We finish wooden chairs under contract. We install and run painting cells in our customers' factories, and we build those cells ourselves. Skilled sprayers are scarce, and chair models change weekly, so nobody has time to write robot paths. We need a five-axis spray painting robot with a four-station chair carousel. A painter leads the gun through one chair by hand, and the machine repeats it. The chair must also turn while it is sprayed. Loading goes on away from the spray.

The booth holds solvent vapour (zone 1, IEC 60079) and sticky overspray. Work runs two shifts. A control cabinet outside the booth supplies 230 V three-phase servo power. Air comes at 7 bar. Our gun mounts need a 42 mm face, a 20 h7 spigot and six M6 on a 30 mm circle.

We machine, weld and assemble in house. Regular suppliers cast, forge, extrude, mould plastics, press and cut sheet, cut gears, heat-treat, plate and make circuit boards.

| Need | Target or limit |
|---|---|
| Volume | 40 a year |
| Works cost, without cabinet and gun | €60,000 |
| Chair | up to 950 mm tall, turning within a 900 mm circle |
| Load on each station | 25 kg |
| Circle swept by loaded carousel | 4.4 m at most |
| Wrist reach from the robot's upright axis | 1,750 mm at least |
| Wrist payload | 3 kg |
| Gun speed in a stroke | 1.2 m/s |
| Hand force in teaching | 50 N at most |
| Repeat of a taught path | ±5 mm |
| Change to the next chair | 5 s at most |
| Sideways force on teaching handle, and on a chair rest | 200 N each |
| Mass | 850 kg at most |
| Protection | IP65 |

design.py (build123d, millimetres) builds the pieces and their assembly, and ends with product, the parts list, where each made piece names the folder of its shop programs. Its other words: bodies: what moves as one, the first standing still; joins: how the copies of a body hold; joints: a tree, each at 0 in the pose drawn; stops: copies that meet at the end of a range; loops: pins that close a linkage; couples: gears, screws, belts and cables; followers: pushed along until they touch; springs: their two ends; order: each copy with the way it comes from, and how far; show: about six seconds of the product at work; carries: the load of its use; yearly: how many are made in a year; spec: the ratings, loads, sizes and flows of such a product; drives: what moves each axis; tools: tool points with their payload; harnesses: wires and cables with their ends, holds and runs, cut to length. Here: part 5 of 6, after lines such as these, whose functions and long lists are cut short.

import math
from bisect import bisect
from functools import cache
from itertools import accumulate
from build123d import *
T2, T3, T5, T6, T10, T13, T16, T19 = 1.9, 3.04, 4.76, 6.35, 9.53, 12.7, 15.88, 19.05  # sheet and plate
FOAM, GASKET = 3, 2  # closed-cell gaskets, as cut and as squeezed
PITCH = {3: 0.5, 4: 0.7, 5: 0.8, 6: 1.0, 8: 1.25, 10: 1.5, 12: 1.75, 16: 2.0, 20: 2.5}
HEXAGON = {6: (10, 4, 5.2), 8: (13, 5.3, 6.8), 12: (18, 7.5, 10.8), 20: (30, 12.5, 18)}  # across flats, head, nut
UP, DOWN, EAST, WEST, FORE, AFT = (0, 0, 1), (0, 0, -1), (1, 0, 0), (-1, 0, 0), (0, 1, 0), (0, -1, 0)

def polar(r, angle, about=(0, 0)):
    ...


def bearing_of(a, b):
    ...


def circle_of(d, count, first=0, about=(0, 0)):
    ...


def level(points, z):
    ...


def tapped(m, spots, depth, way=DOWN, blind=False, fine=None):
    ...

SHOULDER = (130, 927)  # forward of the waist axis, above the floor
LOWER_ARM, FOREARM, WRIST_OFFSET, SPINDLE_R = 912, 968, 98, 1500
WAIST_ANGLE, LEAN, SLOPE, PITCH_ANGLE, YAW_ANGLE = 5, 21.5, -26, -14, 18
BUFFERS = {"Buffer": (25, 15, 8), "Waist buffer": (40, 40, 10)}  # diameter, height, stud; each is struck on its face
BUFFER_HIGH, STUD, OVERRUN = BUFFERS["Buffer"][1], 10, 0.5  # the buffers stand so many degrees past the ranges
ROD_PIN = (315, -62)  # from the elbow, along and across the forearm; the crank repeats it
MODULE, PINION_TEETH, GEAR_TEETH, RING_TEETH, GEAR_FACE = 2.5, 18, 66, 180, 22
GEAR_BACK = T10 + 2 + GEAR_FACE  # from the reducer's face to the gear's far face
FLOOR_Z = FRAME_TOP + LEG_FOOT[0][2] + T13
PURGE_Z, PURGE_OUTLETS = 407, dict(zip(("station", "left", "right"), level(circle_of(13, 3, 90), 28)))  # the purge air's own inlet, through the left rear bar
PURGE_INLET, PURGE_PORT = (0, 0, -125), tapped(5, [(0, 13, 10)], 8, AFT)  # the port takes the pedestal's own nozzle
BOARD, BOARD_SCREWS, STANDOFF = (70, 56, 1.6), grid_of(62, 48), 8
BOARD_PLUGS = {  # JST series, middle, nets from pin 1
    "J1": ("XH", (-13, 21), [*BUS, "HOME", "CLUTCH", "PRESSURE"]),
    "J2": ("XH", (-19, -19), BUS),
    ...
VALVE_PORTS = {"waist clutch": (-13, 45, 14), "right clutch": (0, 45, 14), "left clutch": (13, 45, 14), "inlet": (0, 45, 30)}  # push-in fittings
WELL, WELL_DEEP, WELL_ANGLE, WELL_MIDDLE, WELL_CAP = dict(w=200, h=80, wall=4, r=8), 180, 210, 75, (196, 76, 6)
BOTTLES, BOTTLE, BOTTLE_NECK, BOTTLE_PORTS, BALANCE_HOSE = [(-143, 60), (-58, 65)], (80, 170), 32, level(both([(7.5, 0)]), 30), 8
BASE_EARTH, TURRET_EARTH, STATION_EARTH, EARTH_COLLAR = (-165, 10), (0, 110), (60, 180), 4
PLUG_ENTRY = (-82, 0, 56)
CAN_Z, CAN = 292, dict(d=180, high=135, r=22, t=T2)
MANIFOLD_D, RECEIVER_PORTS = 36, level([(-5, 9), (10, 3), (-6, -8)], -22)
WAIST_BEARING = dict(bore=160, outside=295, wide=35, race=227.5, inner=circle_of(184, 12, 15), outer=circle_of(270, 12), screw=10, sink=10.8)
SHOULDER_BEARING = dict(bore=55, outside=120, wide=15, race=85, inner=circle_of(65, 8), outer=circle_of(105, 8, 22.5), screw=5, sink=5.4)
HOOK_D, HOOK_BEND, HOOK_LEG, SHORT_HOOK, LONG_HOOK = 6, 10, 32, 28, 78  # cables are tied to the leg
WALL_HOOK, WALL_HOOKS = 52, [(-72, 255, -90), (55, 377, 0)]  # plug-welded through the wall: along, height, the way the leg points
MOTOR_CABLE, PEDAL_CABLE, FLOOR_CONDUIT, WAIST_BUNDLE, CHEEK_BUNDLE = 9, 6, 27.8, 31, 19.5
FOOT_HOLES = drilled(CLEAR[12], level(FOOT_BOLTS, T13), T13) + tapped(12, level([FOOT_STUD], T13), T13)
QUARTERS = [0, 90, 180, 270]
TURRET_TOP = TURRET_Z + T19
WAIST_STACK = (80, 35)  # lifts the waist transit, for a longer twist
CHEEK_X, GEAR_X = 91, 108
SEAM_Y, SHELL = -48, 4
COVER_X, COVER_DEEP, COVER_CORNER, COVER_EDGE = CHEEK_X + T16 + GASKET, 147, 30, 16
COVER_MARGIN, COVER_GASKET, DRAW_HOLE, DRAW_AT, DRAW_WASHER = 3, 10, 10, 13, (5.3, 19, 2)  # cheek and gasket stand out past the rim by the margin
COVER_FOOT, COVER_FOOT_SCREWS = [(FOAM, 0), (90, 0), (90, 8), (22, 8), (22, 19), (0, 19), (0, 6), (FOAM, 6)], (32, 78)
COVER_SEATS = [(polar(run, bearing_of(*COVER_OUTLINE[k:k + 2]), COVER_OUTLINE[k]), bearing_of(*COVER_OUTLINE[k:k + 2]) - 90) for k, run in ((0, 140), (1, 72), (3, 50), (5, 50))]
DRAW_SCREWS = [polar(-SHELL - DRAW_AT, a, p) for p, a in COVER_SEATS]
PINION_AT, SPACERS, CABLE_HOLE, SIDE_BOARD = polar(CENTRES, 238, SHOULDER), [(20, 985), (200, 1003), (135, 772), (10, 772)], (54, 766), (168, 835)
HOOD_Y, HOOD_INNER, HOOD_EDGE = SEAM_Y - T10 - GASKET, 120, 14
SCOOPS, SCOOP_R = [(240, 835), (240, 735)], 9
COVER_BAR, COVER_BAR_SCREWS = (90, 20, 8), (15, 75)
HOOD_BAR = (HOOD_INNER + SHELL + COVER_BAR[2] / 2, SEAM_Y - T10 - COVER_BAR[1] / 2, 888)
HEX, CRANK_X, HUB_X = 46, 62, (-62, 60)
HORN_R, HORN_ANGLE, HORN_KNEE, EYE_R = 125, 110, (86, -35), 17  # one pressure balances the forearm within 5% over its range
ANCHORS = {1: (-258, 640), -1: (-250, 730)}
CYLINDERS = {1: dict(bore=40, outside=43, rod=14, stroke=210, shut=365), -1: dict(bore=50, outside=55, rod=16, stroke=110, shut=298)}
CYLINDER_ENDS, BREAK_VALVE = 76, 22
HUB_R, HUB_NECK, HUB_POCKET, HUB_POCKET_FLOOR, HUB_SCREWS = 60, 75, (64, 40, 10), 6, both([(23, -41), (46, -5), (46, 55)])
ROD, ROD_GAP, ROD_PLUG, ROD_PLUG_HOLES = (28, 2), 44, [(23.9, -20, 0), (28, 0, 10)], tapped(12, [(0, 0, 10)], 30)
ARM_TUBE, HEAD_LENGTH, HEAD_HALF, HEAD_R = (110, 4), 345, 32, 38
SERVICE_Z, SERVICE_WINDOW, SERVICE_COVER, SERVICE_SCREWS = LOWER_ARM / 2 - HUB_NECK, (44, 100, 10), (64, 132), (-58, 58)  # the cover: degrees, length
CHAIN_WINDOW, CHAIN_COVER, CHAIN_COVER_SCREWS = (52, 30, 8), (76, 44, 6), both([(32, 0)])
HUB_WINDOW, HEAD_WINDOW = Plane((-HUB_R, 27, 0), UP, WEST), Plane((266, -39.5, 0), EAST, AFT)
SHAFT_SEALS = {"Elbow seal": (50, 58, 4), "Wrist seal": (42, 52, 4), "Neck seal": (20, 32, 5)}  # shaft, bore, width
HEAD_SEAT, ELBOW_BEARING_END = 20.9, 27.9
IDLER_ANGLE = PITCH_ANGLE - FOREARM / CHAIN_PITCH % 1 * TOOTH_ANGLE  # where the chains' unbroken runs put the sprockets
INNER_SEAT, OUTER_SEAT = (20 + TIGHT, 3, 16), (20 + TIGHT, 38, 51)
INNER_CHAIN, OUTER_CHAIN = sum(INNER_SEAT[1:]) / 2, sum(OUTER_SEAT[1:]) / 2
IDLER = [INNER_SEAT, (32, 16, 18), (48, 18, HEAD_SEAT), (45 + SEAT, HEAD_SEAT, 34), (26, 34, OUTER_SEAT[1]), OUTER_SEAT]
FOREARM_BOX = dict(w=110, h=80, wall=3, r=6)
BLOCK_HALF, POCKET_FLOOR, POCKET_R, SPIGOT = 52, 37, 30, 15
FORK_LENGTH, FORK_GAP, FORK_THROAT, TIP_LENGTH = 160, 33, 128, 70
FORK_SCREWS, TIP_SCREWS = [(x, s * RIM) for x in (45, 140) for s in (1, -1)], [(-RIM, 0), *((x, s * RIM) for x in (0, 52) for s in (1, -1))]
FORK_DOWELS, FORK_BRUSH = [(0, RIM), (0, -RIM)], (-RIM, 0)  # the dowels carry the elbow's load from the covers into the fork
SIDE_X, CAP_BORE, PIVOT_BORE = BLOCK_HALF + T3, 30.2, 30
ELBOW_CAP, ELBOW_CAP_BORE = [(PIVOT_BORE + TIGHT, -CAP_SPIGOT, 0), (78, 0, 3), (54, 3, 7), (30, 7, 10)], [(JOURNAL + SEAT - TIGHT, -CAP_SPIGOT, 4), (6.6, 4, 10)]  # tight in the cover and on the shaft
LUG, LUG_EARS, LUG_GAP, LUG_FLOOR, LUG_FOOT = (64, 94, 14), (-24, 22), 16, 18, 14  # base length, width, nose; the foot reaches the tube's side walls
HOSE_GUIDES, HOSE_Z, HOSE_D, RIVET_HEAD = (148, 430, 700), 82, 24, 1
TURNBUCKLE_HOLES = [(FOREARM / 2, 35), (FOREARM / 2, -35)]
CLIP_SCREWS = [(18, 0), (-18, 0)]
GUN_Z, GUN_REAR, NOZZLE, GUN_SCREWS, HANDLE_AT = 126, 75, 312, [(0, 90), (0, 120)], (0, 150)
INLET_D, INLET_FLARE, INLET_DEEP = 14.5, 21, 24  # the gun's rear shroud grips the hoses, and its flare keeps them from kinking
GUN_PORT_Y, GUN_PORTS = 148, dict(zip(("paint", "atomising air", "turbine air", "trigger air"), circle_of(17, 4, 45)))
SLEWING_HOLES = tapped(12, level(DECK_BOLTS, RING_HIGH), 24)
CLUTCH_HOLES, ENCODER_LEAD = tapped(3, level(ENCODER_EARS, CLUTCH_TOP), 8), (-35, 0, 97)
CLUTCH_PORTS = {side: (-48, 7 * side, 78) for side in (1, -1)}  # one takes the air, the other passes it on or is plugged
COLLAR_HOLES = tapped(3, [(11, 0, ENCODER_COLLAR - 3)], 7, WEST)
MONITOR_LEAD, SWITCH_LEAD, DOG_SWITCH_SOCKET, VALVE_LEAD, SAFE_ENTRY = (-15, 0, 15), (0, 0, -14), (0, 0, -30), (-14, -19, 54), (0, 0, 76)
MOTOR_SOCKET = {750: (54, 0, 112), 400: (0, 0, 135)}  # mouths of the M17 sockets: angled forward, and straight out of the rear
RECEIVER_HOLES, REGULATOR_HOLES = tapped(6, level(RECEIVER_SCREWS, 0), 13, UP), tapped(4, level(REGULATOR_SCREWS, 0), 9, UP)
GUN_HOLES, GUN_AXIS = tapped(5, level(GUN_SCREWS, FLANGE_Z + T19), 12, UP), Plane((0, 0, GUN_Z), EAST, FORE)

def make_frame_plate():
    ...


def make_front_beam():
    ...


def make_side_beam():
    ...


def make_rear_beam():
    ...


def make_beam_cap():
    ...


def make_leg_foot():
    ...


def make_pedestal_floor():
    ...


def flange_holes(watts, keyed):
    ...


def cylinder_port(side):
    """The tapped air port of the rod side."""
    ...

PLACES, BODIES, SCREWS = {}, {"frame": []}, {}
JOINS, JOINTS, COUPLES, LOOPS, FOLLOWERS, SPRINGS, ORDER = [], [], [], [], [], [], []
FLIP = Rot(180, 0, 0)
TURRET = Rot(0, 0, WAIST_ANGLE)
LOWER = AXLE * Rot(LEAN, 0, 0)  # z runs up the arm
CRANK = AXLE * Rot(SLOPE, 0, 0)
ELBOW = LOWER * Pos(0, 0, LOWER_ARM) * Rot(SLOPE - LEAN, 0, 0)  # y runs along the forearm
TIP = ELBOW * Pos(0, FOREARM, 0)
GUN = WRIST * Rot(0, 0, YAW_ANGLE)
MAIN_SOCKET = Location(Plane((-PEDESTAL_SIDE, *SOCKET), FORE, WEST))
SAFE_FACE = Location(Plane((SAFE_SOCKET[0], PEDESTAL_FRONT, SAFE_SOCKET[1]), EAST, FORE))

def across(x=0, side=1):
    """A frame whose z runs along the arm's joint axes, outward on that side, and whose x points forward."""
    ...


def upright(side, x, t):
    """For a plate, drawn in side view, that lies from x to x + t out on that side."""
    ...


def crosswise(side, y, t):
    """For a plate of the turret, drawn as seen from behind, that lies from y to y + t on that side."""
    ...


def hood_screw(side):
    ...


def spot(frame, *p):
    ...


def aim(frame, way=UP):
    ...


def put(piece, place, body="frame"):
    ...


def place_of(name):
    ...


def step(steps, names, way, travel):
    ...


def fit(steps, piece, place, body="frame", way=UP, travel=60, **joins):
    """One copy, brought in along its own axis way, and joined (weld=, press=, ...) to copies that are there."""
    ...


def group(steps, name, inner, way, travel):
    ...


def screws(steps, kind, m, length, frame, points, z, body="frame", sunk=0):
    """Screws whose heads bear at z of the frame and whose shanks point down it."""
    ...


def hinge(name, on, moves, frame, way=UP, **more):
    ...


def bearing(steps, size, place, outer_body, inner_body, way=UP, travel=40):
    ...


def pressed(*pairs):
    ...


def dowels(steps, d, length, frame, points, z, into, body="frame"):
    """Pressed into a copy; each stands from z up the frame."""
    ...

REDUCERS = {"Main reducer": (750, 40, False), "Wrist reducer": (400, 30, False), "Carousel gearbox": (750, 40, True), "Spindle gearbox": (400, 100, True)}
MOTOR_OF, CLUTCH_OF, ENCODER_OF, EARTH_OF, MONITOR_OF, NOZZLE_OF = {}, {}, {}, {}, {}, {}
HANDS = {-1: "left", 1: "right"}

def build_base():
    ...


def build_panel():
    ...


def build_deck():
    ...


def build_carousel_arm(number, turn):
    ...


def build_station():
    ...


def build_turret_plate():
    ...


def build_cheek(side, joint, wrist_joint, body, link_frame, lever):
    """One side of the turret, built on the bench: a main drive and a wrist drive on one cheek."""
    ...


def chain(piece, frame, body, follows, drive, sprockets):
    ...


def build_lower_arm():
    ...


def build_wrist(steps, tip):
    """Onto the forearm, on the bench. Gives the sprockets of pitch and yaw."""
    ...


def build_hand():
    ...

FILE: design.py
def build_forearm(shoulder_sprockets):
    steps, back = [], TIP * Rot(180, 0, 0)
    tube = fit(steps, "Forearm tube", ELBOW * Rot(0, 0, 90), "forearm")
    fit(steps, "Elbow fork", ELBOW * across(), "forearm", WEST, weld=tube)  # TIG
    tip = fit(steps, "Wrist block", back * across(), "forearm", WEST, weld=tube)
    fit(steps, "Rod lug", ELBOW * across() * Pos(*ROD_PIN), "forearm", AFT, weld=tube)
    wrist_sprockets = build_wrist(steps, tip)
    group(ORDER, "forearm", steps, aim(LOWER), 220)
    hinge("forearm", "lower arm", "forearm", ELBOW, EAST)
    timed = ELBOW * Rot(IDLER_ANGLE - SLOPE, 0, 0)
    for side, joint, last in ((-1, "pitch", "pitch"), (1, "yaw", "mitre shaft")):
        steps, body, axis = [], f"{joint} idler", timed * across(0, side)
        idler = fit(steps, "Idler sleeve", axis, body)
        first = fit(steps, "Sprocket", axis * Pos(0, 0, INNER_CHAIN), body, DOWN, press=idler)
        outer, race = bearing(steps, 6809, axis * Pos(0, 0, HEAD_SEAT), "lower arm", body)
        fit(steps, "Idler spacer", axis, body, press=idler)
        fit(steps, "Elbow seal", axis * Pos(0, 0, HEAD_HALF - SHAFT_SEALS["Elbow seal"][2]), "lower arm", press="Elbow head-1")
        fit(steps, "Elbow seal", axis * Pos(0, 0, POCKET_FLOOR) * FLIP, "forearm", DOWN, press="Elbow fork-1")
        second = fit(steps, "Sprocket", axis * Pos(0, 0, OUTER_CHAIN), body, press=idler)
        for z, way in ((IDLER[0][1] + 1, DOWN), (IDLER[-1][2] - 13, UP)):
            fit(steps, "Bush", axis * Pos(0, 0, z), body, way, press=idler)
        pressed((race, idler), (outer, "Elbow head-1"))
        group(ORDER, body, steps, aim(axis), 70)  # into the warmed head, by a tubular drift on the seals' rims
        hinge(body, "forearm", body, ELBOW, EAST)
        chain("Lower chain", LOWER * across(side * INNER_CHAIN) * Rot(0, 0, 90), "lower arm", f"{joint} shaft", body, [shoulder_sprockets[side], first])
        chain("Forearm chain", ELBOW * across(side * OUTER_CHAIN), "forearm", body, last, [second, wrist_sprockets[side]])
        dowels(ORDER, 5, 16, ELBOW * across(SIDE_X, side), FORK_DOWELS, -16, "Elbow fork-1", "forearm")
        fit(ORDER, "Elbow brush", ELBOW * across(0, side) * Pos(*FORK_BRUSH), "forearm", travel=25)
        fit(ORDER, "Fork cover", ELBOW * across(BLOCK_HALF, side), "forearm")
        screws(ORDER, "ISO7380", 4, 12, ELBOW * across(SIDE_X, side), FORK_SCREWS, 0, "forearm")
        piece, thick, length = ("Tip cover", T3, 10) if side > 0 else ("Seal cover", T6, 12)
        lid = fit(ORDER, piece, back * across(BLOCK_HALF, side), "forearm")
        screws(ORDER, "ISO10642", 3, length, place_of(lid), TIP_SCREWS, thick, "forearm")
    fit(ORDER, "Tip cap", TIP * across(SIDE_X), "forearm", glue=lid)  # in sealant
    pivot = fit(ORDER, "Elbow shaft", ELBOW * across(), "forearm", travel=130)
    for number, side in enumerate(HANDS, 1):
        fit(ORDER, "Thrust washer", ELBOW * across(OUTER_SEAT[2], side), "forearm", travel=15)
        fit(ORDER, "Elbow cap", ELBOW * across(SIDE_X, side), "forearm", press=[pivot, f"Fork cover-{number}"])
        screws(ORDER, "ISO7380", 6, 16, ELBOW * across(SIDE_X, side), [(0, 0)], ELBOW_CAP[-1][2], "forearm")
    build_hand()
    for y, x in TURNBUCKLE_HOLES:
        fit(ORDER, "Forearm plug", ELBOW * Pos(x, y, -FOREARM_BOX["h"] / 2) * FLIP, "forearm", travel=15)
    for window in (place_of("Arm hub-1") * Location(HUB_WINDOW), place_of("Elbow head-1") * Location(HEAD_WINDOW)):
        fit(ORDER, "Chain cover", window, "lower arm", travel=10)
        screws(ORDER, "ISO7380", 4, 8, window, CHAIN_COVER_SCREWS, T2, "lower arm")
    window = LOWER * Pos(0, 0, HUB_NECK + SERVICE_Z)
    fit(ORDER, "Service cover", window, "lower arm", FORE, 20)
    screws(ORDER, "ISO7380", 4, 8, window * Rot(-90, 0, 0), [(0, z) for z in SERVICE_SCREWS], ARM_TUBE[0] / 2 + T2, "lower arm")
    for y in HOSE_GUIDES:
        clip, on_tube = ELBOW * Pos(0, y, FOREARM_BOX["h"] / 2), y > FORK_LENGTH
        if on_tube:
            for at in CLIP_SCREWS:
                fit(ORDER, "Rivet nut", clip * Pos(*at), "forearm", travel=15, crimp=tube)
            clip *= Pos(0, 0, RIVET_HEAD)
        fit(ORDER, "Hose guide", clip, "forearm")
        screws(ORDER, "ISO7380", 4, 16 if on_tube else 12, clip, CLIP_SCREWS, 4, "forearm")


def build_push_rod():
    steps, low = [], CRANK * Pos(0, *ROD_PIN) * Rot(LEAN - SLOPE, 0, 0)
    high = low * Pos(0, 0, LOWER_ARM)
    tube = fit(steps, "Push rod", low * Pos(0, 0, ROD_GAP), "rod")
    for end in (low * FLIP, high):
        fit(steps, "Rod plug", end * Pos(0, 0, -ROD_GAP), "rod", weld=tube)
    for end, body in ((low * FLIP, "crank"), (high, "forearm")):
        fit(steps, "Nut M12", end * Pos(0, 0, ROD_PLUG[1][2] - ROD_GAP), "rod")
        step(steps, [put("Rod end body", end, "rod"), put("Rod end ball", end, body)], aim(end), 50)
    ORDER.extend([{"group": "push rod", "steps": steps}, {"put": ["@push rod"], "path": [aim(ELBOW, (0, 70, -10)), aim(ELBOW, (400, 0, 0))]}])
    fit(ORDER, "Shoulder screw 12x16", low * across(LUG_GAP / 2, -1), "crank", travel=35)
    fit(ORDER, "Shoulder screw 12x30", high * across(LUG_EARS[1]), "forearm", travel=50)
    hinge("rod", "crank", "rod", low, EAST)
    LOOPS.append({"between": ["rod", "forearm"], "at": spot(high), "axis": aim(high, EAST)})


def build_balancer(steps, side, name, body, lever, angle):
    """Pins a cylinder to its lever, and gives the face that its anchor screw bears on."""
    anchor, eye, x = ANCHORS[side], polar(HORN_R, angle, SHOULDER), side * (CRANK_X + T13 / 2)
    foot = TURRET * Pos(x, *anchor) * Rot(bearing_of(anchor, eye) - 90, 0, 0)
    head, out = foot * Pos(0, 0, math.dist(anchor, eye)), math.dist(anchor, eye) - CYLINDERS[side]["shut"]
    barrel_body, rod_body = f"{name.lower()} barrel", f"{name.lower()} piston"
    cylinder = [put(f"{name} cylinder barrel", foot, barrel_body), put(f"{name} cylinder rod", head, rod_body)]
    steps.append({"put": cylinder, "path": [aim(foot, (0, -70, 0)), aim(foot, (-150 * side, 0, 0))]})
    fit(steps, "Clevis pin", head * across(-12, -side), body, travel=25, press=lever)  # tight in the lever; the clevis turns on its ends
    (port,) = cylinder_port(side)
    fit(steps, "Hose-break valve", foot * Location(Plane(port["at"], UP, port["along"])) * FLIP, barrel_body, travel=10)
    hinge(barrel_body, "turret", barrel_body, foot, EAST)
    JOINTS.append({"name": rod_body, "type": "slide", "on": barrel_body, "moves": rod_body, "at": spot(head), "axis": aim(foot), "range": [-out, CYLINDERS[side]["stroke"] - out]})
    LOOPS.append({"between": [rod_body, body], "at": spot(head), "axis": aim(head, EAST)})
    return foot * across(8)

def seal_cable_ways():
    fit(ORDER, "Waist transit", TURRET * Pos(0, 0, TURRET_TOP + WAIST_STACK[1]), "turret", travel=22, press="Waist stack-1")
    for side in HANDS:
        fit(ORDER, "Cheek transit", TURRET * Pos(0, *CABLE_HOLE) * across(CHEEK_X + T16, side), "turret", travel=17, press=f"{HANDS[side].title()} cheek-1")


def close_covers(side, hand):
    fit(ORDER, "Cover gasket", TURRET * upright(side, CHEEK_X + T16, FOAM), "turret", (0, 0, side), 160, glue=f"{hand} cheek-1")
    fit(ORDER, "Seam gasket", crosswise(side, SEAM_Y, FOAM), "turret", (0, 0, -side), 4, glue=f"Bulkhead-{1 + (side > 0)}")
    steps, inside = [], TURRET * across(-CHEEK_X, -side)
    fit(steps, f"{hand} cover", TURRET * across(side * COVER_X), "turret")
    for at, angle in COVER_SEATS:
        wall = TURRET * Location(Plane((side * (CHEEK_X + T16), *at), (side, 0, 0), (0, *polar(1, angle))))
        fit(steps, "Cover foot", wall * Pos(0, -T13 / 2, -SHELL) * Rot(-90, 0, 0), "turret", WEST, 100)
        screws(steps, "ISO7380", 5, 12, wall, [(x, 0) for x in COVER_FOOT_SCREWS], 0, "turret")
    group(ORDER, f"{hand.lower()} cover and feet", steps, aim(inside, DOWN), 160)
    for k, ((y, z), (_, angle)) in enumerate(zip(DRAW_SCREWS, COVER_SEATS), 1):
        steps, name, seat = [], f"{hand.lower()} draw screw {k}", inside * Pos(y, -side * z)
        screws(steps, "ISO4762", 5, 30, seat, [(0, 0)], DRAW_WASHER[2], "turret")
        fit(steps, "Sealing washer", seat, "turret", DOWN, 35)
        way_out = (0, *polar(100, angle)) if z > SHOULDER[1] else (0, 270 - y, 0)
        ORDER.extend([{"group": name, "steps": steps}, {"put": ["@" + name], "path": [aim(inside, (0, 0, 60)), aim(TURRET, way_out)]}])
    fit(ORDER, "Hood gasket", crosswise(side, SEAM_Y - T10 - FOAM, FOAM), "turret", (0, 0, side), 160, glue=f"Bulkhead-{1 + (side > 0)}")
    fit(ORDER, f"{hand} hood", TURRET, "turret", AFT, 200)
    screws(ORDER, "ISO4762", 5, 16, TURRET * Location(Plane.XZ), [(side * x, z) for x, z in SCOOPS], SHELL - HOOD_Y, "turret")
    wall = TURRET * Location(Plane((side * HOOD_INNER, *HOOD_BAR[1:]), UP, (-side, 0, 0)))
    screws(ORDER, "ISO7380", 5, 12, wall, [(x, 0) for x in COVER_BAR_SCREWS], 0, "turret")
    screws(ORDER, "ISO7380", 5, 12, hood_screw(side), [(0, 0)], 0, "turret")


build_base()
build_deck()
build_turret_plate()
left_sprocket = build_cheek(-1, "shoulder", "pitch", "lower arm", LOWER, "Shoulder lever")
build_lower_arm()
right_sprocket = build_cheek(1, "elbow", "yaw", "crank", CRANK, "Crank")
seal_cable_ways()
build_forearm({-1: left_sprocket, 1: right_sprocket})
build_push_rod()
build_panel()
close_covers(-1, "Left")
close_covers(1, "Right")
seats = [build_carousel_arm(k + 1, turn) for k, turn in enumerate(QUARTERS)]
build_station()
for k, seat in enumerate(seats[:3]):  # the loading station stands empty
    fit(ORDER, "Chair", seat, f"spindle {k + 1}", rests=[f"Rest blade-{4 * k + n}" for n in (1, 2, 3, 4)])


# ================================================================ wiring and hoses; inside the covers
# The cabinet outside the booth is left out. One conduit brings to the main connector:
#   230 V three-phase, 4.2 A (12.6 A peak) from four 750 W servo drives: waist, shoulder, elbow and carousel motors, by the power insert
#   230 V three-phase, 2.7 A (8.1 A peak) from three 400 W servo drives: pitch, yaw and spindle motors, by the power insert
#   24 V, 0.5 A from each drive's brake output: in the motor's hybrid cable, by the power insert
#   each motor's encoder: a twisted pair with its own screen in that cable; pair and screen pass through the screened feedback module
#   24 V, 0.7 A from the control supply (2 A fuse): by the signal module to the pedestal's board (1 A fuse), bus cables on to the two turret boards
#   5 V, 0.5 A from each board: the five joint encoders, on one RS-485 bus
#   24 V inputs and outputs of the controller, through the pedestal's board: home switch, air pressure and clutch valve
#   24 V, 10 mA and an input each, by the signal module: the station's slot and dog switches, without which the carousel doesn't index
#   earth, 2.5 mm2, by the leading contacts: to a stud on the pedestal, the turret and the station; brushes pass it on to the carousel and the
#     fixtures, by the shoulder gears to lower arm and crank, and over the elbow to the forearm. The gun's earth comes with its hoses.
# A light blue cable of its own brings to the safe connector, from isolating barriers in the cabinet:
#   8 V, 8 mA, intrinsically safe: the monitor in each of pedestal, left cover, right cover and station, and the pedal. Each loop goes on in a
#     light blue screened cable (dark for the pedal), whose screen is earthed at the barrier only, and meets no board or other connector.
# The stop buttons on the cabinet and the booth door cut the drives' torque, drop the brakes and vent the clutches.
# The purge controller and its valve stand in the cabinet, on their own supply. Their hose feeds the four housings through a plain manifold, with all
# of the main connector dead; it is made live once every monitor has held 50 Pa for five changes of air, and any monitor cuts it again.
# Air at 7 bar fills the receiver. It feeds a regulator and a bottle for each balance cylinder, and the clutch valve. This opens the five clutches only while
# the painter holds the enabling button and the air pressure is good; vented, they catch within 0.8 degrees of a main axis, and the brakes hold the arm.
HARNESSES = []
COLOURS = ["brown", "blue", "green", "yellow", "black", "white", "grey", "pink", "violet"]
BOARDS = {1: "Pedestal board-1", 2: "Turret board-1", 3: "Turret board-2"}
TURRET_AXES = {"left": (-1, "shoulder", "pitch"), "right": (1, "elbow", "yaw")}
ROOF = [-350, 300, 2950]  # where the gun's hoses and earth lead are fixed to the booth
MODULES = {"power": (1, -38, 6, 6), "feedback": (43, 8, 9, 3.5), "signal": (70, 24, 9, 3.5), "earth": (97, 40, 3, 0)}  # first pin, place, rows, pitch
SWITCHES = {"slot": ["+24V", "GND", "SLOT"], "dog": ["+24V", "GND", "DOG"]}
SENSOR_PINS = [(1, "brown"), (3, "blue"), (4, "black")]  # IEC 60947-5-2
SAFE_LOOPS = [*(f"{name} monitor" for name in MONITOR_OF), "pedal"]
SAFE_PINS = [*circle_of(16, 12), *circle_of(7, 4)]


def end(on, by, at, out, **more):
    frame = place_of(on)
    return {"on": on, "by": by, "at": spot(frame, *at), "out": aim(frame, out), **more}


def fitting(on, at, out):
    return end(on, "fitting", at, out, fitted_in_place=True)


def tie(hook, side, d, along=EAST):
    """Ties a bundle of diameter d to that side of a hook's leg."""
    leg = place_of(hook) * Pos(20, 0, {"Short": SHORT_HOOK, "Long": LONG_HOOK, "Wall": WALL_HOOK}[hook.split()[0]])
    return hold(leg * Pos(Vector(side) * (HOOK_D + d) / 2), along, tie=hook)


def hold(frame, along, **by):
    return {"at": spot(frame), "along": aim(frame, along), **by}


def sealed(name):
    return hold(place_of(name) * Pos(0, 0, -2), UP, by=name, after=name)


def header(board, reference):
    return {"board": BOARDS[board], "ref": reference, "keyed": "by a coloured housing"}


def over(board, reference, high=45):
    return spot(place_of(BOARDS[board]), *BOARD_PLUGS[reference][1], high)


def motor_plug(axis):
    stator = MOTOR_OF[axis][0]
    big = "750" in stator
    return end(stator, "M17 9", MOTOR_SOCKET[750 if big else 400], DOWN if big else UP, keyed="by the coding of its insert")


def contact_place(pin):
    """Power insert, feedback module, signal module and earth contacts stand in a row along the socket."""
    first, x, rows, pitch = max(module for module in MODULES.values() if module[0] <= pin)
    column, row = divmod(pin - first, rows)
    return spot(MAIN_SOCKET, x + pitch * column, 27 / rows * (row - (rows - 1) / 2), -14)


def contacts(cables, along):
    """The connector's crimp contacts for the cores of these cables."""
    places = {core[1]: contact_place(int(core[1])) for cable in cables if cable["from"] == "socket" for core in cable["cores"]}
    return end("Main socket-1", "ferrule", (along, 0, -14), DOWN, pins=places, fitted_in_place=True)


def safe_contacts(cables):
    places = {core[1]: spot(SAFE_FACE, *SAFE_PINS[int(core[1]) - 1], -14) for cable in cables if cable["from"] == "safe" for core in cable["cores"]}
    return end("Safe socket-1", "ferrule", (0, 0, -14), DOWN, pins=places, fitted_in_place=True)


def motor_cable(axis, to=None):
    number, amps = list(MOTOR_OF).index(axis), 4.2 if "750" in MOTOR_OF[axis][0] else 2.7
    power = [("U", "brown", amps), ("V", "black", amps), ("W", "grey", amps), ("PE", "green-yellow", 0), ("BRAKE+", "red 0.25 mm2", 0.5), ("BRAKE-", "blue 0.25 mm2", 0.5)]
    feedback = [("DATA+", "white 0.14 mm2", 0.1), ("DATA-", "violet 0.14 mm2", 0.1), ("DATA SCREEN", "clear 0.14 mm2", 0)]
    cores = [(pin, *core) for module, kind in (("power", power), ("feedback", feedback)) for pin, core in enumerate(kind, MODULES[module][0] + number * len(kind))]
    return {"kind": "9x0.75 screened hybrid servo robot cable, with a twisted and separately screened data pair", "d": MOTOR_CABLE, "from": "socket", "to": to or axis,
            "cores": [[net if net == "PE" else f"{axis} {net}", str(pin), str(pin if to else k), colour, load] for k, (pin, net, colour, load) in enumerate(cores, 1)]}


def switch_cable(name, to=None):
    before = [*SWITCHES.values()][:list(SWITCHES).index(name)]
    first, nets = MODULES["signal"][0] + len(BOARD_PLUGS["J1"][2]) + sum(map(len, before)), SWITCHES[name]
    return {"kind": f"{len(nets)}x0.25 robot cable", "d": 2.5 + len(nets) / 2, "from": "socket", "to": to or name,
            "cores": [[net, str(first + k), str(first + k if to else pin), colour, 0.01] for k, (net, (pin, colour)) in enumerate(zip(nets, SENSOR_PINS))]}


def safe_cable(name, d=4):
    cores = [(f"{name}+", "brown", 0.01), (f"{name}-", "blue", 0.01), (f"{name} screen", "clear", 0)]
    return {"kind": "3x0.25 light blue screened robot cable", "d": d, "from": "safe", "to": name,
            "cores": [[net, str(len(cores) * SAFE_LOOPS.index(name) + k), str(k), colour, load] for k, (net, colour, load) in enumerate(cores, 1)]}


def monitor_lead(name):
    return end(MONITOR_OF[name], "lead", MONITOR_LEAD, WEST)


def valve_port(name):
    return fitting("Valve block-1", VALVE_PORTS[name], FORE)


def purge_outlet(name):
    return fitting("Purge manifold-1", PURGE_OUTLETS[name], UP)


def nozzle(name):
    return fitting(NOZZLE_OF[name], (0, 0, 20), UP)


def signal_cable(reference, start, to, d, kind="screened cable", first=(0, 0)):
    series, _, nets = BOARD_PLUGS[reference]
    return {"kind": f"{len(nets)}x{0.25 if series == 'XH' else 0.14} {kind}", "d": d, "from": start, "to": to,
            "cores": [[net, str(first[0] + k + 1), str(first[1] + k + 1), COLOURS[k], 0.2] for k, net in enumerate(nets)]}


def earth_lug(name, out):
    return end(EARTH_OF[name], "ring M6", (0, 0, EARTH_COLLAR), out, row=aim(place_of(EARTH_OF[name])), fitted_in_place=True)


def earth_lead(name, to="earth"):
    pin = str(MODULES["earth"][0] + list(EARTH_OF).index(name))
    return {"kind": "1x2.5 green-yellow robot cable", "d": 3.7, "from": "socket", "to": to, "cores": [["PE", pin, "1" if to == "earth" else pin, "green-yellow", 0]]}


def hose(start, to, d=4, colour="blue"):
    return {"kind": f"{colour} PU hose {d}x{d - 2 if d > 4 else 2.5}", "d": d, "from": start, "to": to}


def harness(name, after, ends, runs, cables, **holds):
    HARNESSES.append({"name": name, "after": after, "ends": ends, "holds": holds, "runs": runs, "cables": cables})


def encoder_lead(axis, after, board, reference, length, *points):
    harness(f"{axis.title()} encoder", after, {"board": header(board, reference), "encoder": end(ENCODER_OF[axis], "lead", ENCODER_LEAD, WEST)},
            [["board", length, over(board, reference, 38), *points, "encoder"]], [signal_cable(reference, "board", "encoder", 4)])


def wire_pedestal():
    cable = earth_lead("pedestal")
    harness("Pedestal earth", "@column", {"socket": contacts([cable], 40), "earth": earth_lug("pedestal", EAST)},
            [["socket", 195, [-135, -5, 330], [-122, 8, 255], "earth"]], [cable])
    cable = motor_cable("waist")
    harness("Waist motor", "@column", {"socket": contacts([cable], -34), "waist": motor_plug("waist")},
            [["socket", 165, [-105, -88, 330], "tie", 125, [32, -104, 294], "waist"]], [cable], tie=tie("Long hook-1", UP, MOTOR_CABLE))
    cable = motor_cable("carousel")
    harness("Carousel motor", "@column", {"socket": contacts([cable], -8), "carousel": motor_plug("carousel")},
            [["socket", 175, [-122, -22, 364], "tie", 380, [-50, 150, 385], [50, 150, 385], [93, 80, 390], "carousel"]], [cable],
            tie=tie("Wall hook-2", UP, MOTOR_CABLE))
    cable = signal_cable("J1", "socket", "board", 7, first=(MODULES["signal"][0] - 1, 0))
    harness("Signals", "@column", {"socket": contacts([cable], 34), "board": header(1, "J1")},
            [["socket", 505, [-128, 30, 345], [-110, 150, 330], [0, 205, 325], over(1, "J1", 70), "board"]], [cable])
    harness("Home switch", "@column", {"board": header(1, "J6"), "switch": end("Home switch-1", "lead", (0, 0, -14), DOWN)},
            [["board", 435, over(1, "J6", 70), [60, 170, 345], [-70, 160, 355], [-105, 156, 420], "switch"]], [signal_cable("J6", "board", "switch", 4.3, "cable")])
    harness("Valves", "@column", {"board": header(1, "J7"), "valves": end("Valve block-1", "lead", VALVE_LEAD, WEST)},
            [["board", 255, over(1, "J7"), [60, 200, 280], [-25, 198, 262], "valves"]], [signal_cable("J7", "board", "valves", 5.2, "cable")])
    encoder_lead("waist", "@column", 1, "J4", 180, [114, 110, 280], [108, 75, 238])
    cable = safe_cable("pedestal monitor")
    harness("Pedestal monitor", "@column", {"safe": safe_contacts([cable]), "pedestal monitor": monitor_lead("pedestal")},
            [["safe", 225, [5, 192, 365], [35, 185, 262], "pedestal monitor"]], [cable])
    users = (("Shoulder regulator air", "Regulator-2", fitting("Regulator-1", (-9, 0, -12), DOWN), [160, [-122, -92, 355]]),
             ("Elbow regulator air", "Regulator-2", fitting("Regulator-2", (-9, 0, -12), DOWN), [190, [-128, -100, 325], [-115, -98, 385]]),
             ("Valve air", "@column", valve_port("inlet"), [305, [-92, -75, 275], [-88, -20, 250], [-97, 60, 242]]))
    for port, (name, after, to, way) in zip(RECEIVER_PORTS, users):
        harness(name, after, {"receiver": fitting("Air receiver-1", port, DOWN), "user": to}, [["receiver", *way, "user"]], [hose("receiver", "user", BALANCE_HOSE)])
    ways = {"Shoulder": [330, [-122, -85, 410], [-148, -20, 400], [-152, 30, 345]], "Elbow": [445, [-82, -98, 416], [-122, -30, 428], [-120, 50, 410], [-88, 100, 350], [-58, 80, 295]]}
    for number, (name, way) in enumerate(ways.items(), 1):
        harness(f"{name} bottle air", "@column", {"regulator": fitting(f"Regulator-{number}", (9, 0, -12), DOWN), "bottle": fitting(f"Air bottle-{number}", BOTTLE_PORTS[2 - number], UP)},
                [["regulator", *way, "bottle"]], [hose("regulator", "bottle", BALANCE_HOSE)])
    harness("Waist clutch air", "@column", {"valve": valve_port("waist clutch"), "clutch": fitting(CLUTCH_OF["waist"], CLUTCH_PORTS[1], WEST)},
            [["valve", 105, [-58, 102, 218], "floor", 135, [55, 96, 220], [88, 84, 240], "clutch"]], [hose("valve", "clutch")],
            floor=hold(Pos(5, 98, FLOOR_Z + 2), EAST, by="tape", on="Pedestal floor-1"))


def wire_turret():
    """One loose bundle hangs from a tie into the well and rises through the waist to the transit, where it parts to the two cheeks.

    It is gripped with the waist at mid-travel, so it twists 125 degrees a metre each way, or 200 if the upright stretch took it all."""
    cables = [*(motor_cable(axis) for _, *axes in TURRET_AXES.values() for axis in axes), earth_lead("turret"), *(safe_cable(f"{hand} monitor") for hand in TURRET_AXES)]
    ends = {"socket": contacts(cables, -12), "safe": safe_contacts(cables), "earth": earth_lug("turret", AFT)}
    holds = {"well": tie("Wall hook-1", UP, WAIST_BUNDLE), "floor": tie("Short hook-1", UP, 11), "waist": sealed("Waist transit-1"), "lug": tie("Short hook-2", UP, BALANCE_HOSE)}
    bend = [[*polar(r, WELL_ANGLE), z] for r, z in ((142, 115), (120, 66), (70, 46), (20, 66), (0, 115), (0, 380), (0, 600))]
    runs = [["socket", 165, [-128, -64, 338], "well"],
            ["safe", 215, [-8, 190, 360], [-14, 172, 280], "floor"],
            {"via": ["floor", 285, [-30, 75, 270], [-80, 0, 300], [-108, -55, 290], "well"], "cover": "ties"},
            ["well", 960, *bend, "waist"],
            ["waist", 160, spot(TURRET, 0, 28, 748), spot(TURRET, 0, 62, 705), "earth"],
            ["waist", 245, spot(TURRET, 18, -12, 770), spot(TURRET, 36, -70, 795), "left cylinder"],
            ["waist", 255, spot(TURRET, 10, -45, 758), spot(TURRET, 32, -125, 712), "lug", 365, spot(TURRET, 38, -275, 735), spot(TURRET, 62, -250, 815), spot(TURRET, 68, -170, 895), "right cylinder"]]
    for number, (hand, (side, main, wrist)) in enumerate(TURRET_AXES.items(), 2):
        def at(x, y, z):
            return spot(TURRET, side * x, y, z)
        bus, board, purge, clutch, bottle, cylinder = (f"{hand} {word}" for word in ("bus", "board", "purge", "clutch", "bottle", "cylinder"))
        holds[hand] = sealed(f"Cheek transit-{number - 1}")
        ends |= {bus: header(1, f"J{number}"), board: header(number, "J2"), main: motor_plug(main), wrist: motor_plug(wrist), f"{hand} monitor": monitor_lead(hand),
                 f"{purge} outlet": purge_outlet(hand), purge: nozzle(hand), f"{clutch} valve": valve_port(clutch), clutch: fitting(CLUTCH_OF[main], CLUTCH_PORTS[side], WEST),
                 bottle: fitting(f"Air bottle-{number - 1}", BOTTLE_PORTS[number - 2], UP), cylinder: fitting(f"Hose-break valve-{number - 1}", (0, 0, BREAK_VALVE), UP)}
        cables += [signal_cable("J2", bus, board, 5, "screened robot cable"), hose(f"{purge} outlet", purge, 6), hose(f"{clutch} valve", clutch), hose(bottle, cylinder, BALANCE_HOSE, "black")]
        runs += [[bus, 240 + 15 * side, over(1, f"J{number}", 20 * number), [50, 165 + 8 * number, 280], [-2, 170, 256], "floor"],
                 [bottle, 235 + 5 * side, [-105 + 28 * side, 25, 296], [-116 + 10 * side, -40, 296], "well"],
                 [f"{purge} outlet", 230, [-150, -48, 392], [-130, -58, 335], "well"],
                 [f"{clutch} valve", 275, [-100, 70, 228], [-100, 0, 275], [-108, -50, 290], "well"],
                 ["waist", 160, at(20, 22, 756), at(CHEEK_X - 20, *CABLE_HOLE), hand, 210, at(172, 15, 750), main],
                 [hand, 595, at(195, 0, 750), at(190, -160, 740), at(172, -250, 800), at(172, -240, 900), wrist],
                 [hand, 285 - 20 * side, at(200, 75, 760), at(222, 135, 785), over(number, "J2", 55), board],
                 [hand, 275, at(205, 90, 752), at(232, 160, 800), clutch],
                 [hand, 160, at(140, 30, 748), at(128, -14, 750), f"{hand} monitor"],
                 [hand, 155, at(195, 76, 766), purge]]
        harness(f"{wrist.title()} clutch air", f"@{main} cheek", {main: fitting(CLUTCH_OF[main], CLUTCH_PORTS[-side], WEST), wrist: fitting(CLUTCH_OF[wrist], CLUTCH_PORTS[side], WEST)},
                [[main, 160, at(218, 180, 858), at(218, 208, 895), wrist]], [hose(main, wrist)])
        encoder_lead(main, f"@{main} cheek", number, "J4", 138, at(236, 150, 838))
        encoder_lead(wrist, f"@{main} cheek", number, "J5", 192 + 12 * side, at(232, 215, 880), at(238, 200, 925))
    harness("Turret", "@elbow cheek", ends, runs, cables, **holds)


def wire_outside():
    cables = [motor_cable("spindle"), earth_lead("station"), *map(switch_cable, SWITCHES), safe_cable("station monitor"), hose("outlet", "purge", 6)]
    in_pedestal = {"socket": contacts(cables, 20), "safe": safe_contacts(cables), "outlet": purge_outlet("station")}
    under_lid = {"spindle": motor_plug("spindle"), "earth": earth_lug("station", AFT), "slot": end("Station switch-1", "lead", SWITCH_LEAD, DOWN),
                 "dog": end("Dog switch-1", "M12 4", DOG_SWITCH_SOCKET, DOWN), "purge": nozzle("station")}
    harness("Station", "@station", {**{name: at | {"after": "@column"} for name, at in in_pedestal.items()},
                                    "station monitor": monitor_lead("station"), **{name: at | {"after": "@spindle gearmotor"} for name, at in under_lid.items()}},
            [{"via": ["socket", 410, [-124, 25, 362], [-85, 120, 325], [-25, 190, 280], "pedestal"], "cover": "ties"},
             ["safe", 215, [-10, 185, 355], [-18, 195, 295], "pedestal"],
             ["outlet", 450, [-160, 20, 415], [-110, 125, 370], [-30, 180, 295], "pedestal"],
             {"via": ["pedestal", 1795, [40, 450, 190], [250, 850, 30], [345, 1270, 15], [340, 1520, 15], [310, 1700, 22], "station"], "cover": "grey conduit 21"},
             ["station", 62, "inside", 560, [60, 1780, 110], [-20, 1860, 260], [-24, 1885, 390], "spindle"],
             ["inside", 560, [60, 1700, 110], [64, 1540, 330], "slot"],
             ["inside", 590, [70, 1700, 110], [140, 1520, 330], "dog"],
             ["inside", 515, [75, 1705, 110], [110, 1590, 330], "purge"],
             ["inside", 270, [85, 1740, 120], [150, 1680, 185], "station monitor"],
             ["inside", 540, [75, 1770, 110], [75, 1790, 300], [60, 1760, 455], "earth"]], cables,
            pedestal=hold(place_of("Gland M32-1") * Pos(0, 0, 7), UP, by="Gland M32-1"), station=hold(place_of("Gland M32-2") * Pos(0, 0, 7), DOWN, by="Gland M32-2"),
            inside=hold(place_of("Gland M32-2") * Pos(0, 0, -55), DOWN))
    cable = safe_cable("pedal", PEDAL_CABLE) | {"kind": "3x0.25 screened cable"}  # its dark jacket is marked at both ends
    harness("Pedal", "@column", {"safe": safe_contacts([cable]), "pedal": end("Pedal-1", "lead", (0, 120, 45), FORE)},
            [["safe", 170, [-40, 180, 385], "gland", 2795, [-110, 350, 335], [-300, 490, 150], [-385, 575, 25], [-340, 610, 4], [-270, 520, 4],
              [0, 430, 4], [380, 620, 4], [580, 1100, 4], [500, 1390, 30], [290, 1380, 50], "pedal"]], [cable],
            gland=hold(place_of("Gland M16-1") * Pos(0, 0, 7), UP, by="Gland M16-1"))
    cables = [*(motor_cable(axis, "cabinet") for axis in MOTOR_OF), signal_cable("J1", "socket", "cabinet", 7, first=(MODULES["signal"][0] - 1,) * 2),
              *(switch_cable(name, "cabinet") for name in SWITCHES), *(earth_lead(name, "cabinet") for name in EARTH_OF)]
    harness("Supply conduit", "Main plug-1", {"socket": end("Main socket-1", "heavy-duty 99", PLUG_ENTRY, WEST, drawn="Main plug-1", amps=10),
                                              "cabinet": {"by": "open", "at": [-246, -900, 170], "out": [0, 0.9, 0.44]}},
            [{"via": ["socket", 825, [-246, -335, 348], [-246, -670, 268], "cabinet"], "cover": "conduit 36"}], cables)
    cores = [[net, pin, pin, colour, load] for name in SAFE_LOOPS for net, pin, _, colour, load in safe_cable(name)["cores"]]
    harness("Safe circuits", "Safe plug-1", {"safe": end("Safe socket-1", "M23 16", SAFE_ENTRY, UP, drawn="Safe plug-1"), "cabinet": {"by": "open", "at": [420, 380, 6], "out": WEST}},
            [["safe", 720, [30, 420, 340], [130, 420, 130], [280, 390, 15], "cabinet"]],
            [{"kind": f"{len(cores)}x0.25 light blue screened cable, five pairs with a screen each", "d": 10, "from": "safe", "to": "cabinet", "cores": cores}])
    harness("Purge supply", "@rear panel", {"manifold": fitting("Purge manifold-1", PURGE_INLET, DOWN), "cabinet": {"by": "open", "at": [-216, -900, 165], "out": [0, 0.9, 0.44]}},
            [["manifold", 740, [-180, -315, 362], [-210, -420, 322], [-216, -670, 260], "cabinet"]], [hose("manifold", "cabinet", 8)])
    harness("Air supply", "@rear panel", {"receiver": fitting("Air receiver-1", (0, 0, CAN["high"]), UP), "mains": {"by": "open", "at": [-640, -420, 12], "out": EAST}},
            [["receiver", 690, [-160, -355, 265], [-280, -365, 195], [-450, -390, 50], "mains"]], [hose("receiver", "mains", 16, "black")])
    guides = [spot(ELBOW, 0, y + past, HOSE_Z) for y in HOSE_GUIDES for past in (-15, 15)]  # as the wrist winds, the hoses slide through them from the loop
    loop = [spot(ELBOW, *p) for p in ((-110, -290, 530), (-85, -345, 400), (-80, -381, 257), (-80, -375, 121), (-80, -293, 19), (-80, -168, -64), (-80, -53, -88), (-80, 36, -55), (-62, 85, 40))]
    ports = {name: fitting("Spray gun-1", (x, GUN_PORT_Y, GUN_Z + z), AFT) for name, (x, z) in GUN_PORTS.items()}
    ports["earth"] = end("Spray gun-1", "screw", (0, GUN_PORT_Y, GUN_Z), AFT, fitted_in_place=True)
    earth = {"kind": "1x2.5 green-yellow robot cable", "d": 3.7, "from": "roof", "to": "earth", "cores": [["PE", "1", "1", "green-yellow", 0]]}
    harness("Paint and air hoses", "Hose guide-3", {"roof": {"by": "open", "at": ROOF, "out": DOWN}, **ports},
            [["roof", 3120, *loop, *guides, spot(ELBOW, -40, 880, 85), "shroud"], *(["shroud", 46, name] for name in ports)],
            [*(hose("roof", name, 4 if name == "trigger air" else 6) for name in GUN_PORTS), earth],
            shroud=hold(GUN * Pos(0, GUN_REAR + INLET_DEEP + 4, GUN_Z), FORE, by="Spray gun-1"))
    harness("Turbine air", "Hose guide-3", {"body": fitting("Spray gun-1", (0, 95, GUN_Z + 27), UP), "barrel": fitting("Spray gun-1", (0, 262, GUN_Z + 15), (0, -0.6, 0.8))},
            [["body", 330, spot(GUN, 0, 100, 230), spot(GUN, 0, 135, 255), "barrel"]], [hose("body", "barrel", 6, "white")])


wire_pedestal()
wire_turret()
wire_outside()


# ================================================================ what each piece is
def threads(holes):
    return [{"male": False, "d": h["tap"], "pitch": h["pitch"], "from": h["at"], "to": [p + w * h["depth"] for p, w in zip(h["at"], h["along"])]} for h in holes]


def thread(male, d, z0, z1, pitch=None):
    return [{"male": male, "d": d, "pitch": pitch or PITCH[d], "from": [0, 0, z0], "to": [0, 0, z1]}]


def bought(name, grams, finish="steel", material="steel", tapped_at=None, **more):
    return {"bought": name, "grams": grams, "finish": finish, "material": material, **({"threads": tapped_at} if tapped_at else {}), **more}


YELLOW, DARK, WHITE, GREY = "#e3a83c paint", "#27262a paint", "#ebe6df paint", "#98979a paint"
S235, S355, ALLOY, AL = "mild steel S235", "structural steel S355", "alloy steel 42CrMo4", "aluminium 6061-T6"
MADE = [
    (S235, DARK, "Frame plate, Front beam, Side beam, Rear beam, Beam cap, Leg foot, Leg post, Leg gusset, Pedestal floor, Cable well, Well cap, Pedestal wall, Hatch, Corner bar, Short hook, Long hook, Wall hook, Rear panel, "
                 "Drip shelf, Top plate, Hanger, Column, Floor hatch, Panel rail, Stop block, Anvil, Waist drive plate, Turret plate, Turret drum, Waist stack, Anchor lug, Side lug, Cheek block, Cover bar, Hood tab, Drive plate"),
    (S355, DARK, "Waist hub, Waist tube, Pin boss, Side boss, Stop peg, Crank, Shoulder lever"),
    ("steel DC01", DARK, "Motor can"),
    (S235, "zinc steel", "Cover foot"),  # bare of paint, to earth the covers
    (S235, YELLOW, "Corner guard, Deck, Edge rib, Deck rib, Arm foot, Arm root, Arm outer, Root cap, Chin cap, Turret skirt, Left cheek, Right cheek, Stop lug, Bulkhead"),
    (S235, WHITE, "Arm nose, Dog, Fixture hub, Long bar, Short bar, Slider"),
    (S235, GREY, "Station foot, Station front, Station back, Lid rail, End rail, Station lid, Switch post"),
    (S355, WHITE, "Station shaft, Drive disc, Drive head, Rest blade"),
    (S355, "blackened steel", "Spindle, Spindle spacer, Spindle sleeve, Head carrier, Pitch spacer, Spacer, Centring ring"),
    (ALLOY, "blackened steel", "Waist gear, Shoulder gear, Pinion shaft, Carousel pinion, Trunnion, Sprocket, Idler sleeve, Elbow shaft, Guide rod, Pitch sleeve, Pitch hub, Yaw shaft, Tool flange"),
    ("wear steel 450 HB", "blackened steel", "Index disc"),
    ("stainless steel 303", "stainless steel", "Idler spacer"),
    ("spring steel", "steel", "Centring spring"),
    ("case-hardening steel 16MnCr5", "blackened steel", "Wrist drive shaft"),
    (AL, YELLOW, "Arm hub, Arm tube, Elbow fork, Wrist block, Rod lug, Elbow cap, Tip cap, Push rod, Rod plug, Wrist housing, Wrist dome"),
    (AL, "#b9b5b4 paint", "Forearm tube, Fork cover, Tip cover, Seal cover"),
    (AL, "aluminium", "Rotator housing, Wrist neck, Gun bracket, Handle pin"),
    ("aluminium 5052-H32", YELLOW, "Chain cover, Service cover"),
    ("aluminium A356", YELLOW, "Elbow head"),
    ("aluminium 3003-H14", WHITE, "Drum"),
    # Painted outside only, in a static-dissipative grade: at most 1 gigaohm across the finished surface
    ("PA6 static-dissipative", YELLOW, "Left cover, Right cover, Left hood, Right hood"),
    ("felt", "black felt", "Deck seal"),
    ("foam", "black foam", "Cover gasket, Seam gasket, Hood gasket, Hatch gasket, Floor gasket, Panel gasket, Lid gasket"),
    ("FR4", "green plastic", "Pedestal board, Turret board"),
]
PIECES = {name: {"folder": name.lower().replace(" ", "_"), "material": material, "finish": finish} for material, finish, names in MADE for name in names.split(", ")}
PIECES |= {name: {"bought": f"{kind} M{m}x{length}"} for name, (kind, m, length) in SCREWS.items()}
PIECES |= {f"Nut M{m}": {"bought": f"ISO4032 M{m}"} for m in (12, 20)}
for part, share in (("outer", 0.65), ("inner", 0.35)):
    PIECES |= {f"Bearing {size} {part}": {"bought": f"BEARING {size}"} for size in (6002, 6005)}
    PIECES[f"Bearing 6007 {part}"] = bought("deep groove ball bearing 6007-2RS, 35 x 62 x 14", 155 * share)
    PIECES[f"Bearing 6809 {part}"] = bought("deep groove ball bearing 6809-2RS, 45 x 58 x 7, corner radius 0.3", 40 * share)
    for name, size, grams, series in (("Waist", WAIST_BEARING, 11400, "RU228"), ("Shoulder", SHOULDER_BEARING, 1000, "RU85")):
        PIECES[f"{name} bearing {part}"] = bought(f"sealed crossed roller bearing {series}, {size['bore']} x {size['outside']} x {size['wide']}", grams * share, "ground steel", "bearing steel",
                                                  part == "inner" and threads(tapped(size["screw"], level(size["inner"], size["wide"]), size["wide"])))
for kind, (watts, ratio, keyed) in REDUCERS.items():
    name = f"{'hypoid gearbox, keyed' if keyed else 'right-angle planetary reducer, bushed'} hollow output 25 with shaft seals, {ratio} to 1, keyed input for a {watts} W servo"
    PIECES |= {f"{kind} case": bought(name, 2400, "dark grey paint", "aluminium", threads(flange_holes(watts, keyed))),
               f"{kind} input": bought(name, 220 if keyed else 380), f"{kind} output": bought(name, 480 if keyed else 360)}
for watts, torque, grams in ((750, 2.39, 3100), (400, 1.27, 1700)):
    name = f"AC servo motor {watts} W, 230 V, {torque} N m, 3000 rpm, with encoder and 24 V spring brake"
    PIECES |= {f"Motor {watts} W stator": bought(name, 0.75 * grams, "black paint", "aluminium"), f"Motor {watts} W rotor": bought(name, 0.25 * grams)}
for side, name in ((1, "Elbow"), (-1, "Shoulder")):
    bore, _, rod, stroke, _ = CYLINDERS[side].values()
    cylinder = f"low-friction round-body air cylinder {bore} x {stroke} with integral rear eye and bushed rod clevis, pulls {0.7 * math.pi / 4 * (bore ** 2 - rod ** 2):.0f} N at 7 bar"
    PIECES |= {f"{name} cylinder barrel": bought(cylinder, 16 * bore, "aluminium", "aluminium", threads(cylinder_port(side))), f"{name} cylinder rod": bought(cylinder, 480, "chrome")}
SLEWING, CLUTCH = "four-point slewing bearing 616 x 56, 180 inner teeth of module 2.5", "tooth clutch 250 N m, 120 teeth that engage at every 3 degrees, spring-engaged, air-released, twin push-in port, bore splined to order, 29 teeth of module 0.8 at 25 degrees"
ENCODER, ROD_END = "hollow-shaft multiturn absolute encoder 58 x 16 with set-screw collar, 5 V, RS-485", "maintenance-free rod end SA12, stud M12"
PLUNGER, SPRAY_GUN = "ball plunger M16 x 24, slot, steel, 50 to 110 N", "automatic electrostatic spray gun with air-turbine generator"
CONNECTOR = "heavy-duty connector set 16B, a 42-way power insert 250 V 10 A, two screened 27-way modules and leading earth contacts: sealed bulkhead housing with locking lever, and side-entry hood"
SAFE_CONNECTOR = "circular connector set M23, 16-way, IP67, light blue for intrinsically safe circuits: bulkhead socket M25 x 1.5, and straight plug"
PIECES["Arm foot"]["threads"] = threads(FOOT_HOLES[-1:])
PIECES |= {
    "Slewing ring outer": bought(SLEWING, 21000, "blackened steel"),
    "Slewing ring inner": bought(SLEWING, 23000, "blackened steel", tapped_at=threads(SLEWING_HOLES)),
    "Clutch housing": bought(CLUTCH, 420, "aluminium", "aluminium", threads(CLUTCH_HOLES)),
    "Clutch hub": bought(CLUTCH, 480),
    "Encoder housing": bought(ENCODER, 80, "blue paint", "aluminium"),
    "Encoder rotor": bought(ENCODER, 30, tapped_at=threads(COLLAR_HOLES)),
    "Key 8x7x40": bought("parallel key DIN 6885 A 8 x 7 x 40", 17),
    "Shaft washer": bought("shaft end washer 8.4 x 32 x 3", 17, "zinc steel"),
    "Needle bearing": bought("sealed drawn cup needle bearing HK2216-2RS, 22 x 28 x 16", 21),
    "Bush": bought("wrapped PTFE-lined bush 12 x 14 x 12", 4, "bronze", "bronze"),
    "Lower chain": bought("roller chain 06B-1, breaks at 9 kN, lubricated for life, 1.93 m, with turnbuckle", 820),
    "Forearm chain": bought("roller chain 06B-1, breaks at 9 kN, lubricated for life, 2.04 m, with turnbuckle", 865),
    "Circlip": bought("shaft circlip DIN 471 20 x 1.2, groove 19 x 1.3", 1.3, "blackened steel", "spring steel"),
    "Shaft seal": bought("rotary shaft seal DIN 3760 AS 32 x 50 x 8, FKM", 15, "black rubber", "rubber FKM"),
    **{name: bought(f"rotary shaft seal {shaft} x {bore} x {wide}, FKM with a PTFE-faced lip and a dust lip", bore / 10, "black rubber", "rubber FKM") for name, (shaft, bore, wide) in SHAFT_SEALS.items()},
    "Flanged bush": bought("flanged composite bush 12 x 14 x 9, flange 20", 4, "bronze", "bronze"),
    "Gear shim": bought("hardened thrust washer AS 1024, 10 x 24 x 1", 3, "ground steel", "hardened steel"),
    "Diamond pin": bought("relieved locating pin 8 x 32, head 10, hardened, shank ground to p6", 13),
    "Diamond pin 5x16": bought("relieved locating pin 5 x 16, head 6, hardened, shank ground to p6", 2),
    "Mitre gear": bought("hardened bevel gear 1 to 1, module 2, 20 teeth, D bore 10", 75),
    "Rod end body": bought(ROD_END, 59, "zinc steel", tapped_at=thread(True, 12, -54, -21)),
    "Rod end ball": bought(ROD_END, 26, "chrome", "bearing steel"),
    **{f"Shoulder screw 12x{n}": bought(f"shoulder screw ISO 7379 12 x {n}, M10", 25 + n, "blackened steel", tapped_at=thread(True, 10, -n, -n - 16)) for n in (16, 30)},
    **{f"Dowel {size}": {"bought": f"ISO2338 {size}"} for size in ("4x10", "5x16", "8x32", "10x50")},
    "Gear washer": bought("large washer ISO 7093 4.3 x 12 x 1", 1, "zinc steel"),
    "Sealing washer": bought("sealing washer 5.3 x 19, stainless with a bonded FKM face", 3, "stainless steel"),
    "Shim ring": bought("shim ring DIN 988 15 x 21 x 1", 1),
    "Thrust washer": bought("bronze thrust washer 12 x 24 x 1", 3, "bronze", "bronze"),
    "Weld nut": bought("plain steel weld nut M6", 3, WHITE, tapped_at=thread(False, 6, 0, HEXAGON[6][2])),
    "Rivet nut": bought("blind rivet nut M4, flat head, sheet 0.5-3, steel", 1.4, "zinc steel", tapped_at=thread(False, 4, -5.5, -10)),
    "Clevis pin": {"bought": "ISO2338 12x24"},
    "Levelling foot": bought("levelling foot M20 x 200, base 80 with anchor lug", 950, "zinc steel", tapped_at=thread(True, 20, 30, 208)),
    **{name: bought(f"polyurethane stop buffer {d} x {high}, 95 Shore A, on a steel foot, stud M{m}", 2 * high, "black plastic", tapped_at=thread(True, m, 0, -STUD))
       for name, (d, high, m) in BUFFERS.items()},
    "Plunger body": bought(PLUNGER, 29, "blackened steel", tapped_at=thread(True, 16, -24, 0)),
    "Plunger ball": bought(PLUNGER, 4, "hardened steel", "hardened steel"),
    "Earth brush": bought("sprung carbon earthing brush in an M10 holder", 22, "brass", "brass", thread(True, 10, -24, -2)),
    "Ring brush": bought("sprung carbon earthing brush in an M10 holder, long carbon", 23, "brass", "brass", thread(True, 10, -24, -2)),
    "Gear brush": bought("sprung carbon earthing brush in a short M10 holder", 16, "brass", "brass", thread(True, 10, GEAR_FACE - GEAR_BACK, -2)),
    "Elbow brush": bought("sprung carbon earthing brush in a plain holder 5 x 18", 2, "brass", "brass"),
    "Earth stud": bought("earth stud M6 with serrated collar, lock washer and nut", 10, "brass", "brass", thread(True, 6, 0, -9)),
    "Cam follower": bought("stud roller 26 x 24, M10 x 1", 100, tapped_at=thread(True, 10, 0, 12, 1)),
    "Standoff": bought("hexagon standoff M3 x 8, male and female", 2, "brass", "brass", thread(True, 3, 0, -6) + thread(False, 3, STANDOFF, 2)),
    "Main socket": bought(CONNECTOR, 260, DARK, "aluminium"),
    "Main plug": bought(CONNECTOR, 340, DARK, "aluminium"),
    "Safe socket": bought(SAFE_CONNECTOR, 60, "nickel", "brass", thread(True, 25, 0, -14, 1.5)),
    "Safe plug": bought(SAFE_CONNECTOR, 110, "#7fb2dd paint", "brass"),
    **{f"Gland M{m}": bought(f"{kind} M{m} x 1.5", m, "black plastic", "PA6", thread(True, m, 0, -12, 1.5)) for m, kind in ((16, "cable gland"), (32, "conduit fitting"))},
    **{f"Gland nut M{m}": bought(f"gland lock nut M{m} x 1.5", 3, "black plastic", "PA6", thread(False, m, 0, 5, 1.5)) for m in (16, 25, 32)},
    "Waist transit": bought("split multi-cable transit IP66 for a 60 hole", 110, "black rubber", "rubber"),
    "Cheek transit": bought("split multi-cable transit IP66 for a 40 hole", 40, "black rubber", "rubber"),
    "Purge monitor": bought("Ex purge outlet M16 x 1.5: relief valve with spark arrester, and an intrinsically safe switch that opens under 50 Pa", 70, "nickel", "brass", thread(True, 16, 0, -16, 1.5)),
    "Hose-break valve": bought("hose-break valve M14 x 1.5 with push-in fitting 8; shuts at 600 Nl/min, three times the flow at full speed", 32, "nickel", "brass", thread(True, 14, 0, -8, 1.5)),
    "Forearm plug": bought("blind rubber grommet for a 25 hole in a 3 wall", 5, "#b9b5b4 plastic", "rubber"),

    "Air receiver": bought("air receiver 2.5 l, 11 bar, inlet G1/2 with check valve, three push-in outlets", 2600, DARK, tapped_at=threads(RECEIVER_HOLES)),
    "Regulator": bought("high-relief precision air regulator with gauge 40, 0 to 10 bar, 700 Nl/min each way, push-in fittings 8", 330, "zinc steel", "zinc", threads(REGULATOR_HOLES)),
    "Air bottle": bought("air reservoir 0.75 l, 16 bar, neck M32 x 1.5 with two push-in fittings 8", 750, DARK, tapped_at=thread(True, BOTTLE_NECK, 0, 22, 1.5)),
    "Bottle nut": bought("lock nut M32 x 1.5", 18, "nickel", "brass", thread(False, BOTTLE_NECK, 0, 5, 1.5)),
    "Valve block": bought("valve block 24 V 2 W: a clutch release valve with three outlets, and a supply pressure switch", 340, "aluminium", "aluminium"),
    "Purge manifold": bought("plain bulkhead air manifold M16 x 1.5 with a long stem: push-in inlet 8, three push-in outlets 6 and a port M5", 150, "brass", "brass",
                             thread(True, 16, 0, -20, 1.5) + threads(PURGE_PORT)),
    "Purge nozzle": bought("sintered air diffuser for 6 hose, stud M5", 12, "brass", "brass", thread(True, 5, 0, -6)),
    "Home switch": bought("inductive proximity switch M12 x 1, range 4, 24 V, Ex", 40, "nickel", "brass", thread(True, 12, 0, 60, 1)),
    "Station switch": bought("short inductive proximity switch M12 x 1, range 4, 24 V, Ex", 25, "nickel", "brass", thread(True, 12, 0, 22, 1)),
    "Dog switch": bought("inductive proximity switch M18 x 1 with lock nut and M12 socket, range 15, 24 V, Ex", 60, "nickel", "brass", thread(True, 18, 0, DOG_SWITCH_SOCKET[2], 1)),
    "Hose guide": bought("hose guide eye 24", 12, "white plastic", "PA6"),
    "Spray gun": bought(SPRAY_GUN, 1150, "#dcdcd8 plastic", "acetal", threads(GUN_HOLES)),
    "Air cap": bought(SPRAY_GUN, 40, "black plastic", "acetal"),
    "Pedal": bought("hooded foot switch, Ex ia IIC T6, gold contact for an intrinsically safe 8 V loop", 1400, "#dd8f35 paint", "aluminium"),
    "Chair": bought("beech chair frame, the workpiece", 3800, "#b9795a paint", "beech", prop=True),
}


def copies(piece, solid):
    return [place * solid for place in PLACES[piece]]


if __name__ == "__main__":
    assembly = Compound(children=[
        *copies("Frame plate", make_frame_plate()),  # Frame plate
        *copies("Front beam", make_front_beam()),  # Front beam
        *copies("Beam cap", make_beam_cap()),  # Beam cap
        *copies("Rear beam", make_rear_beam()),  # Rear beam
        *copies("Side beam", make_side_beam()),  # Side beam
        *copies("Leg foot", make_leg_foot()),  # Leg foot
        *copies("Pedestal floor", make_pedestal_floor()),  # Pedestal floor
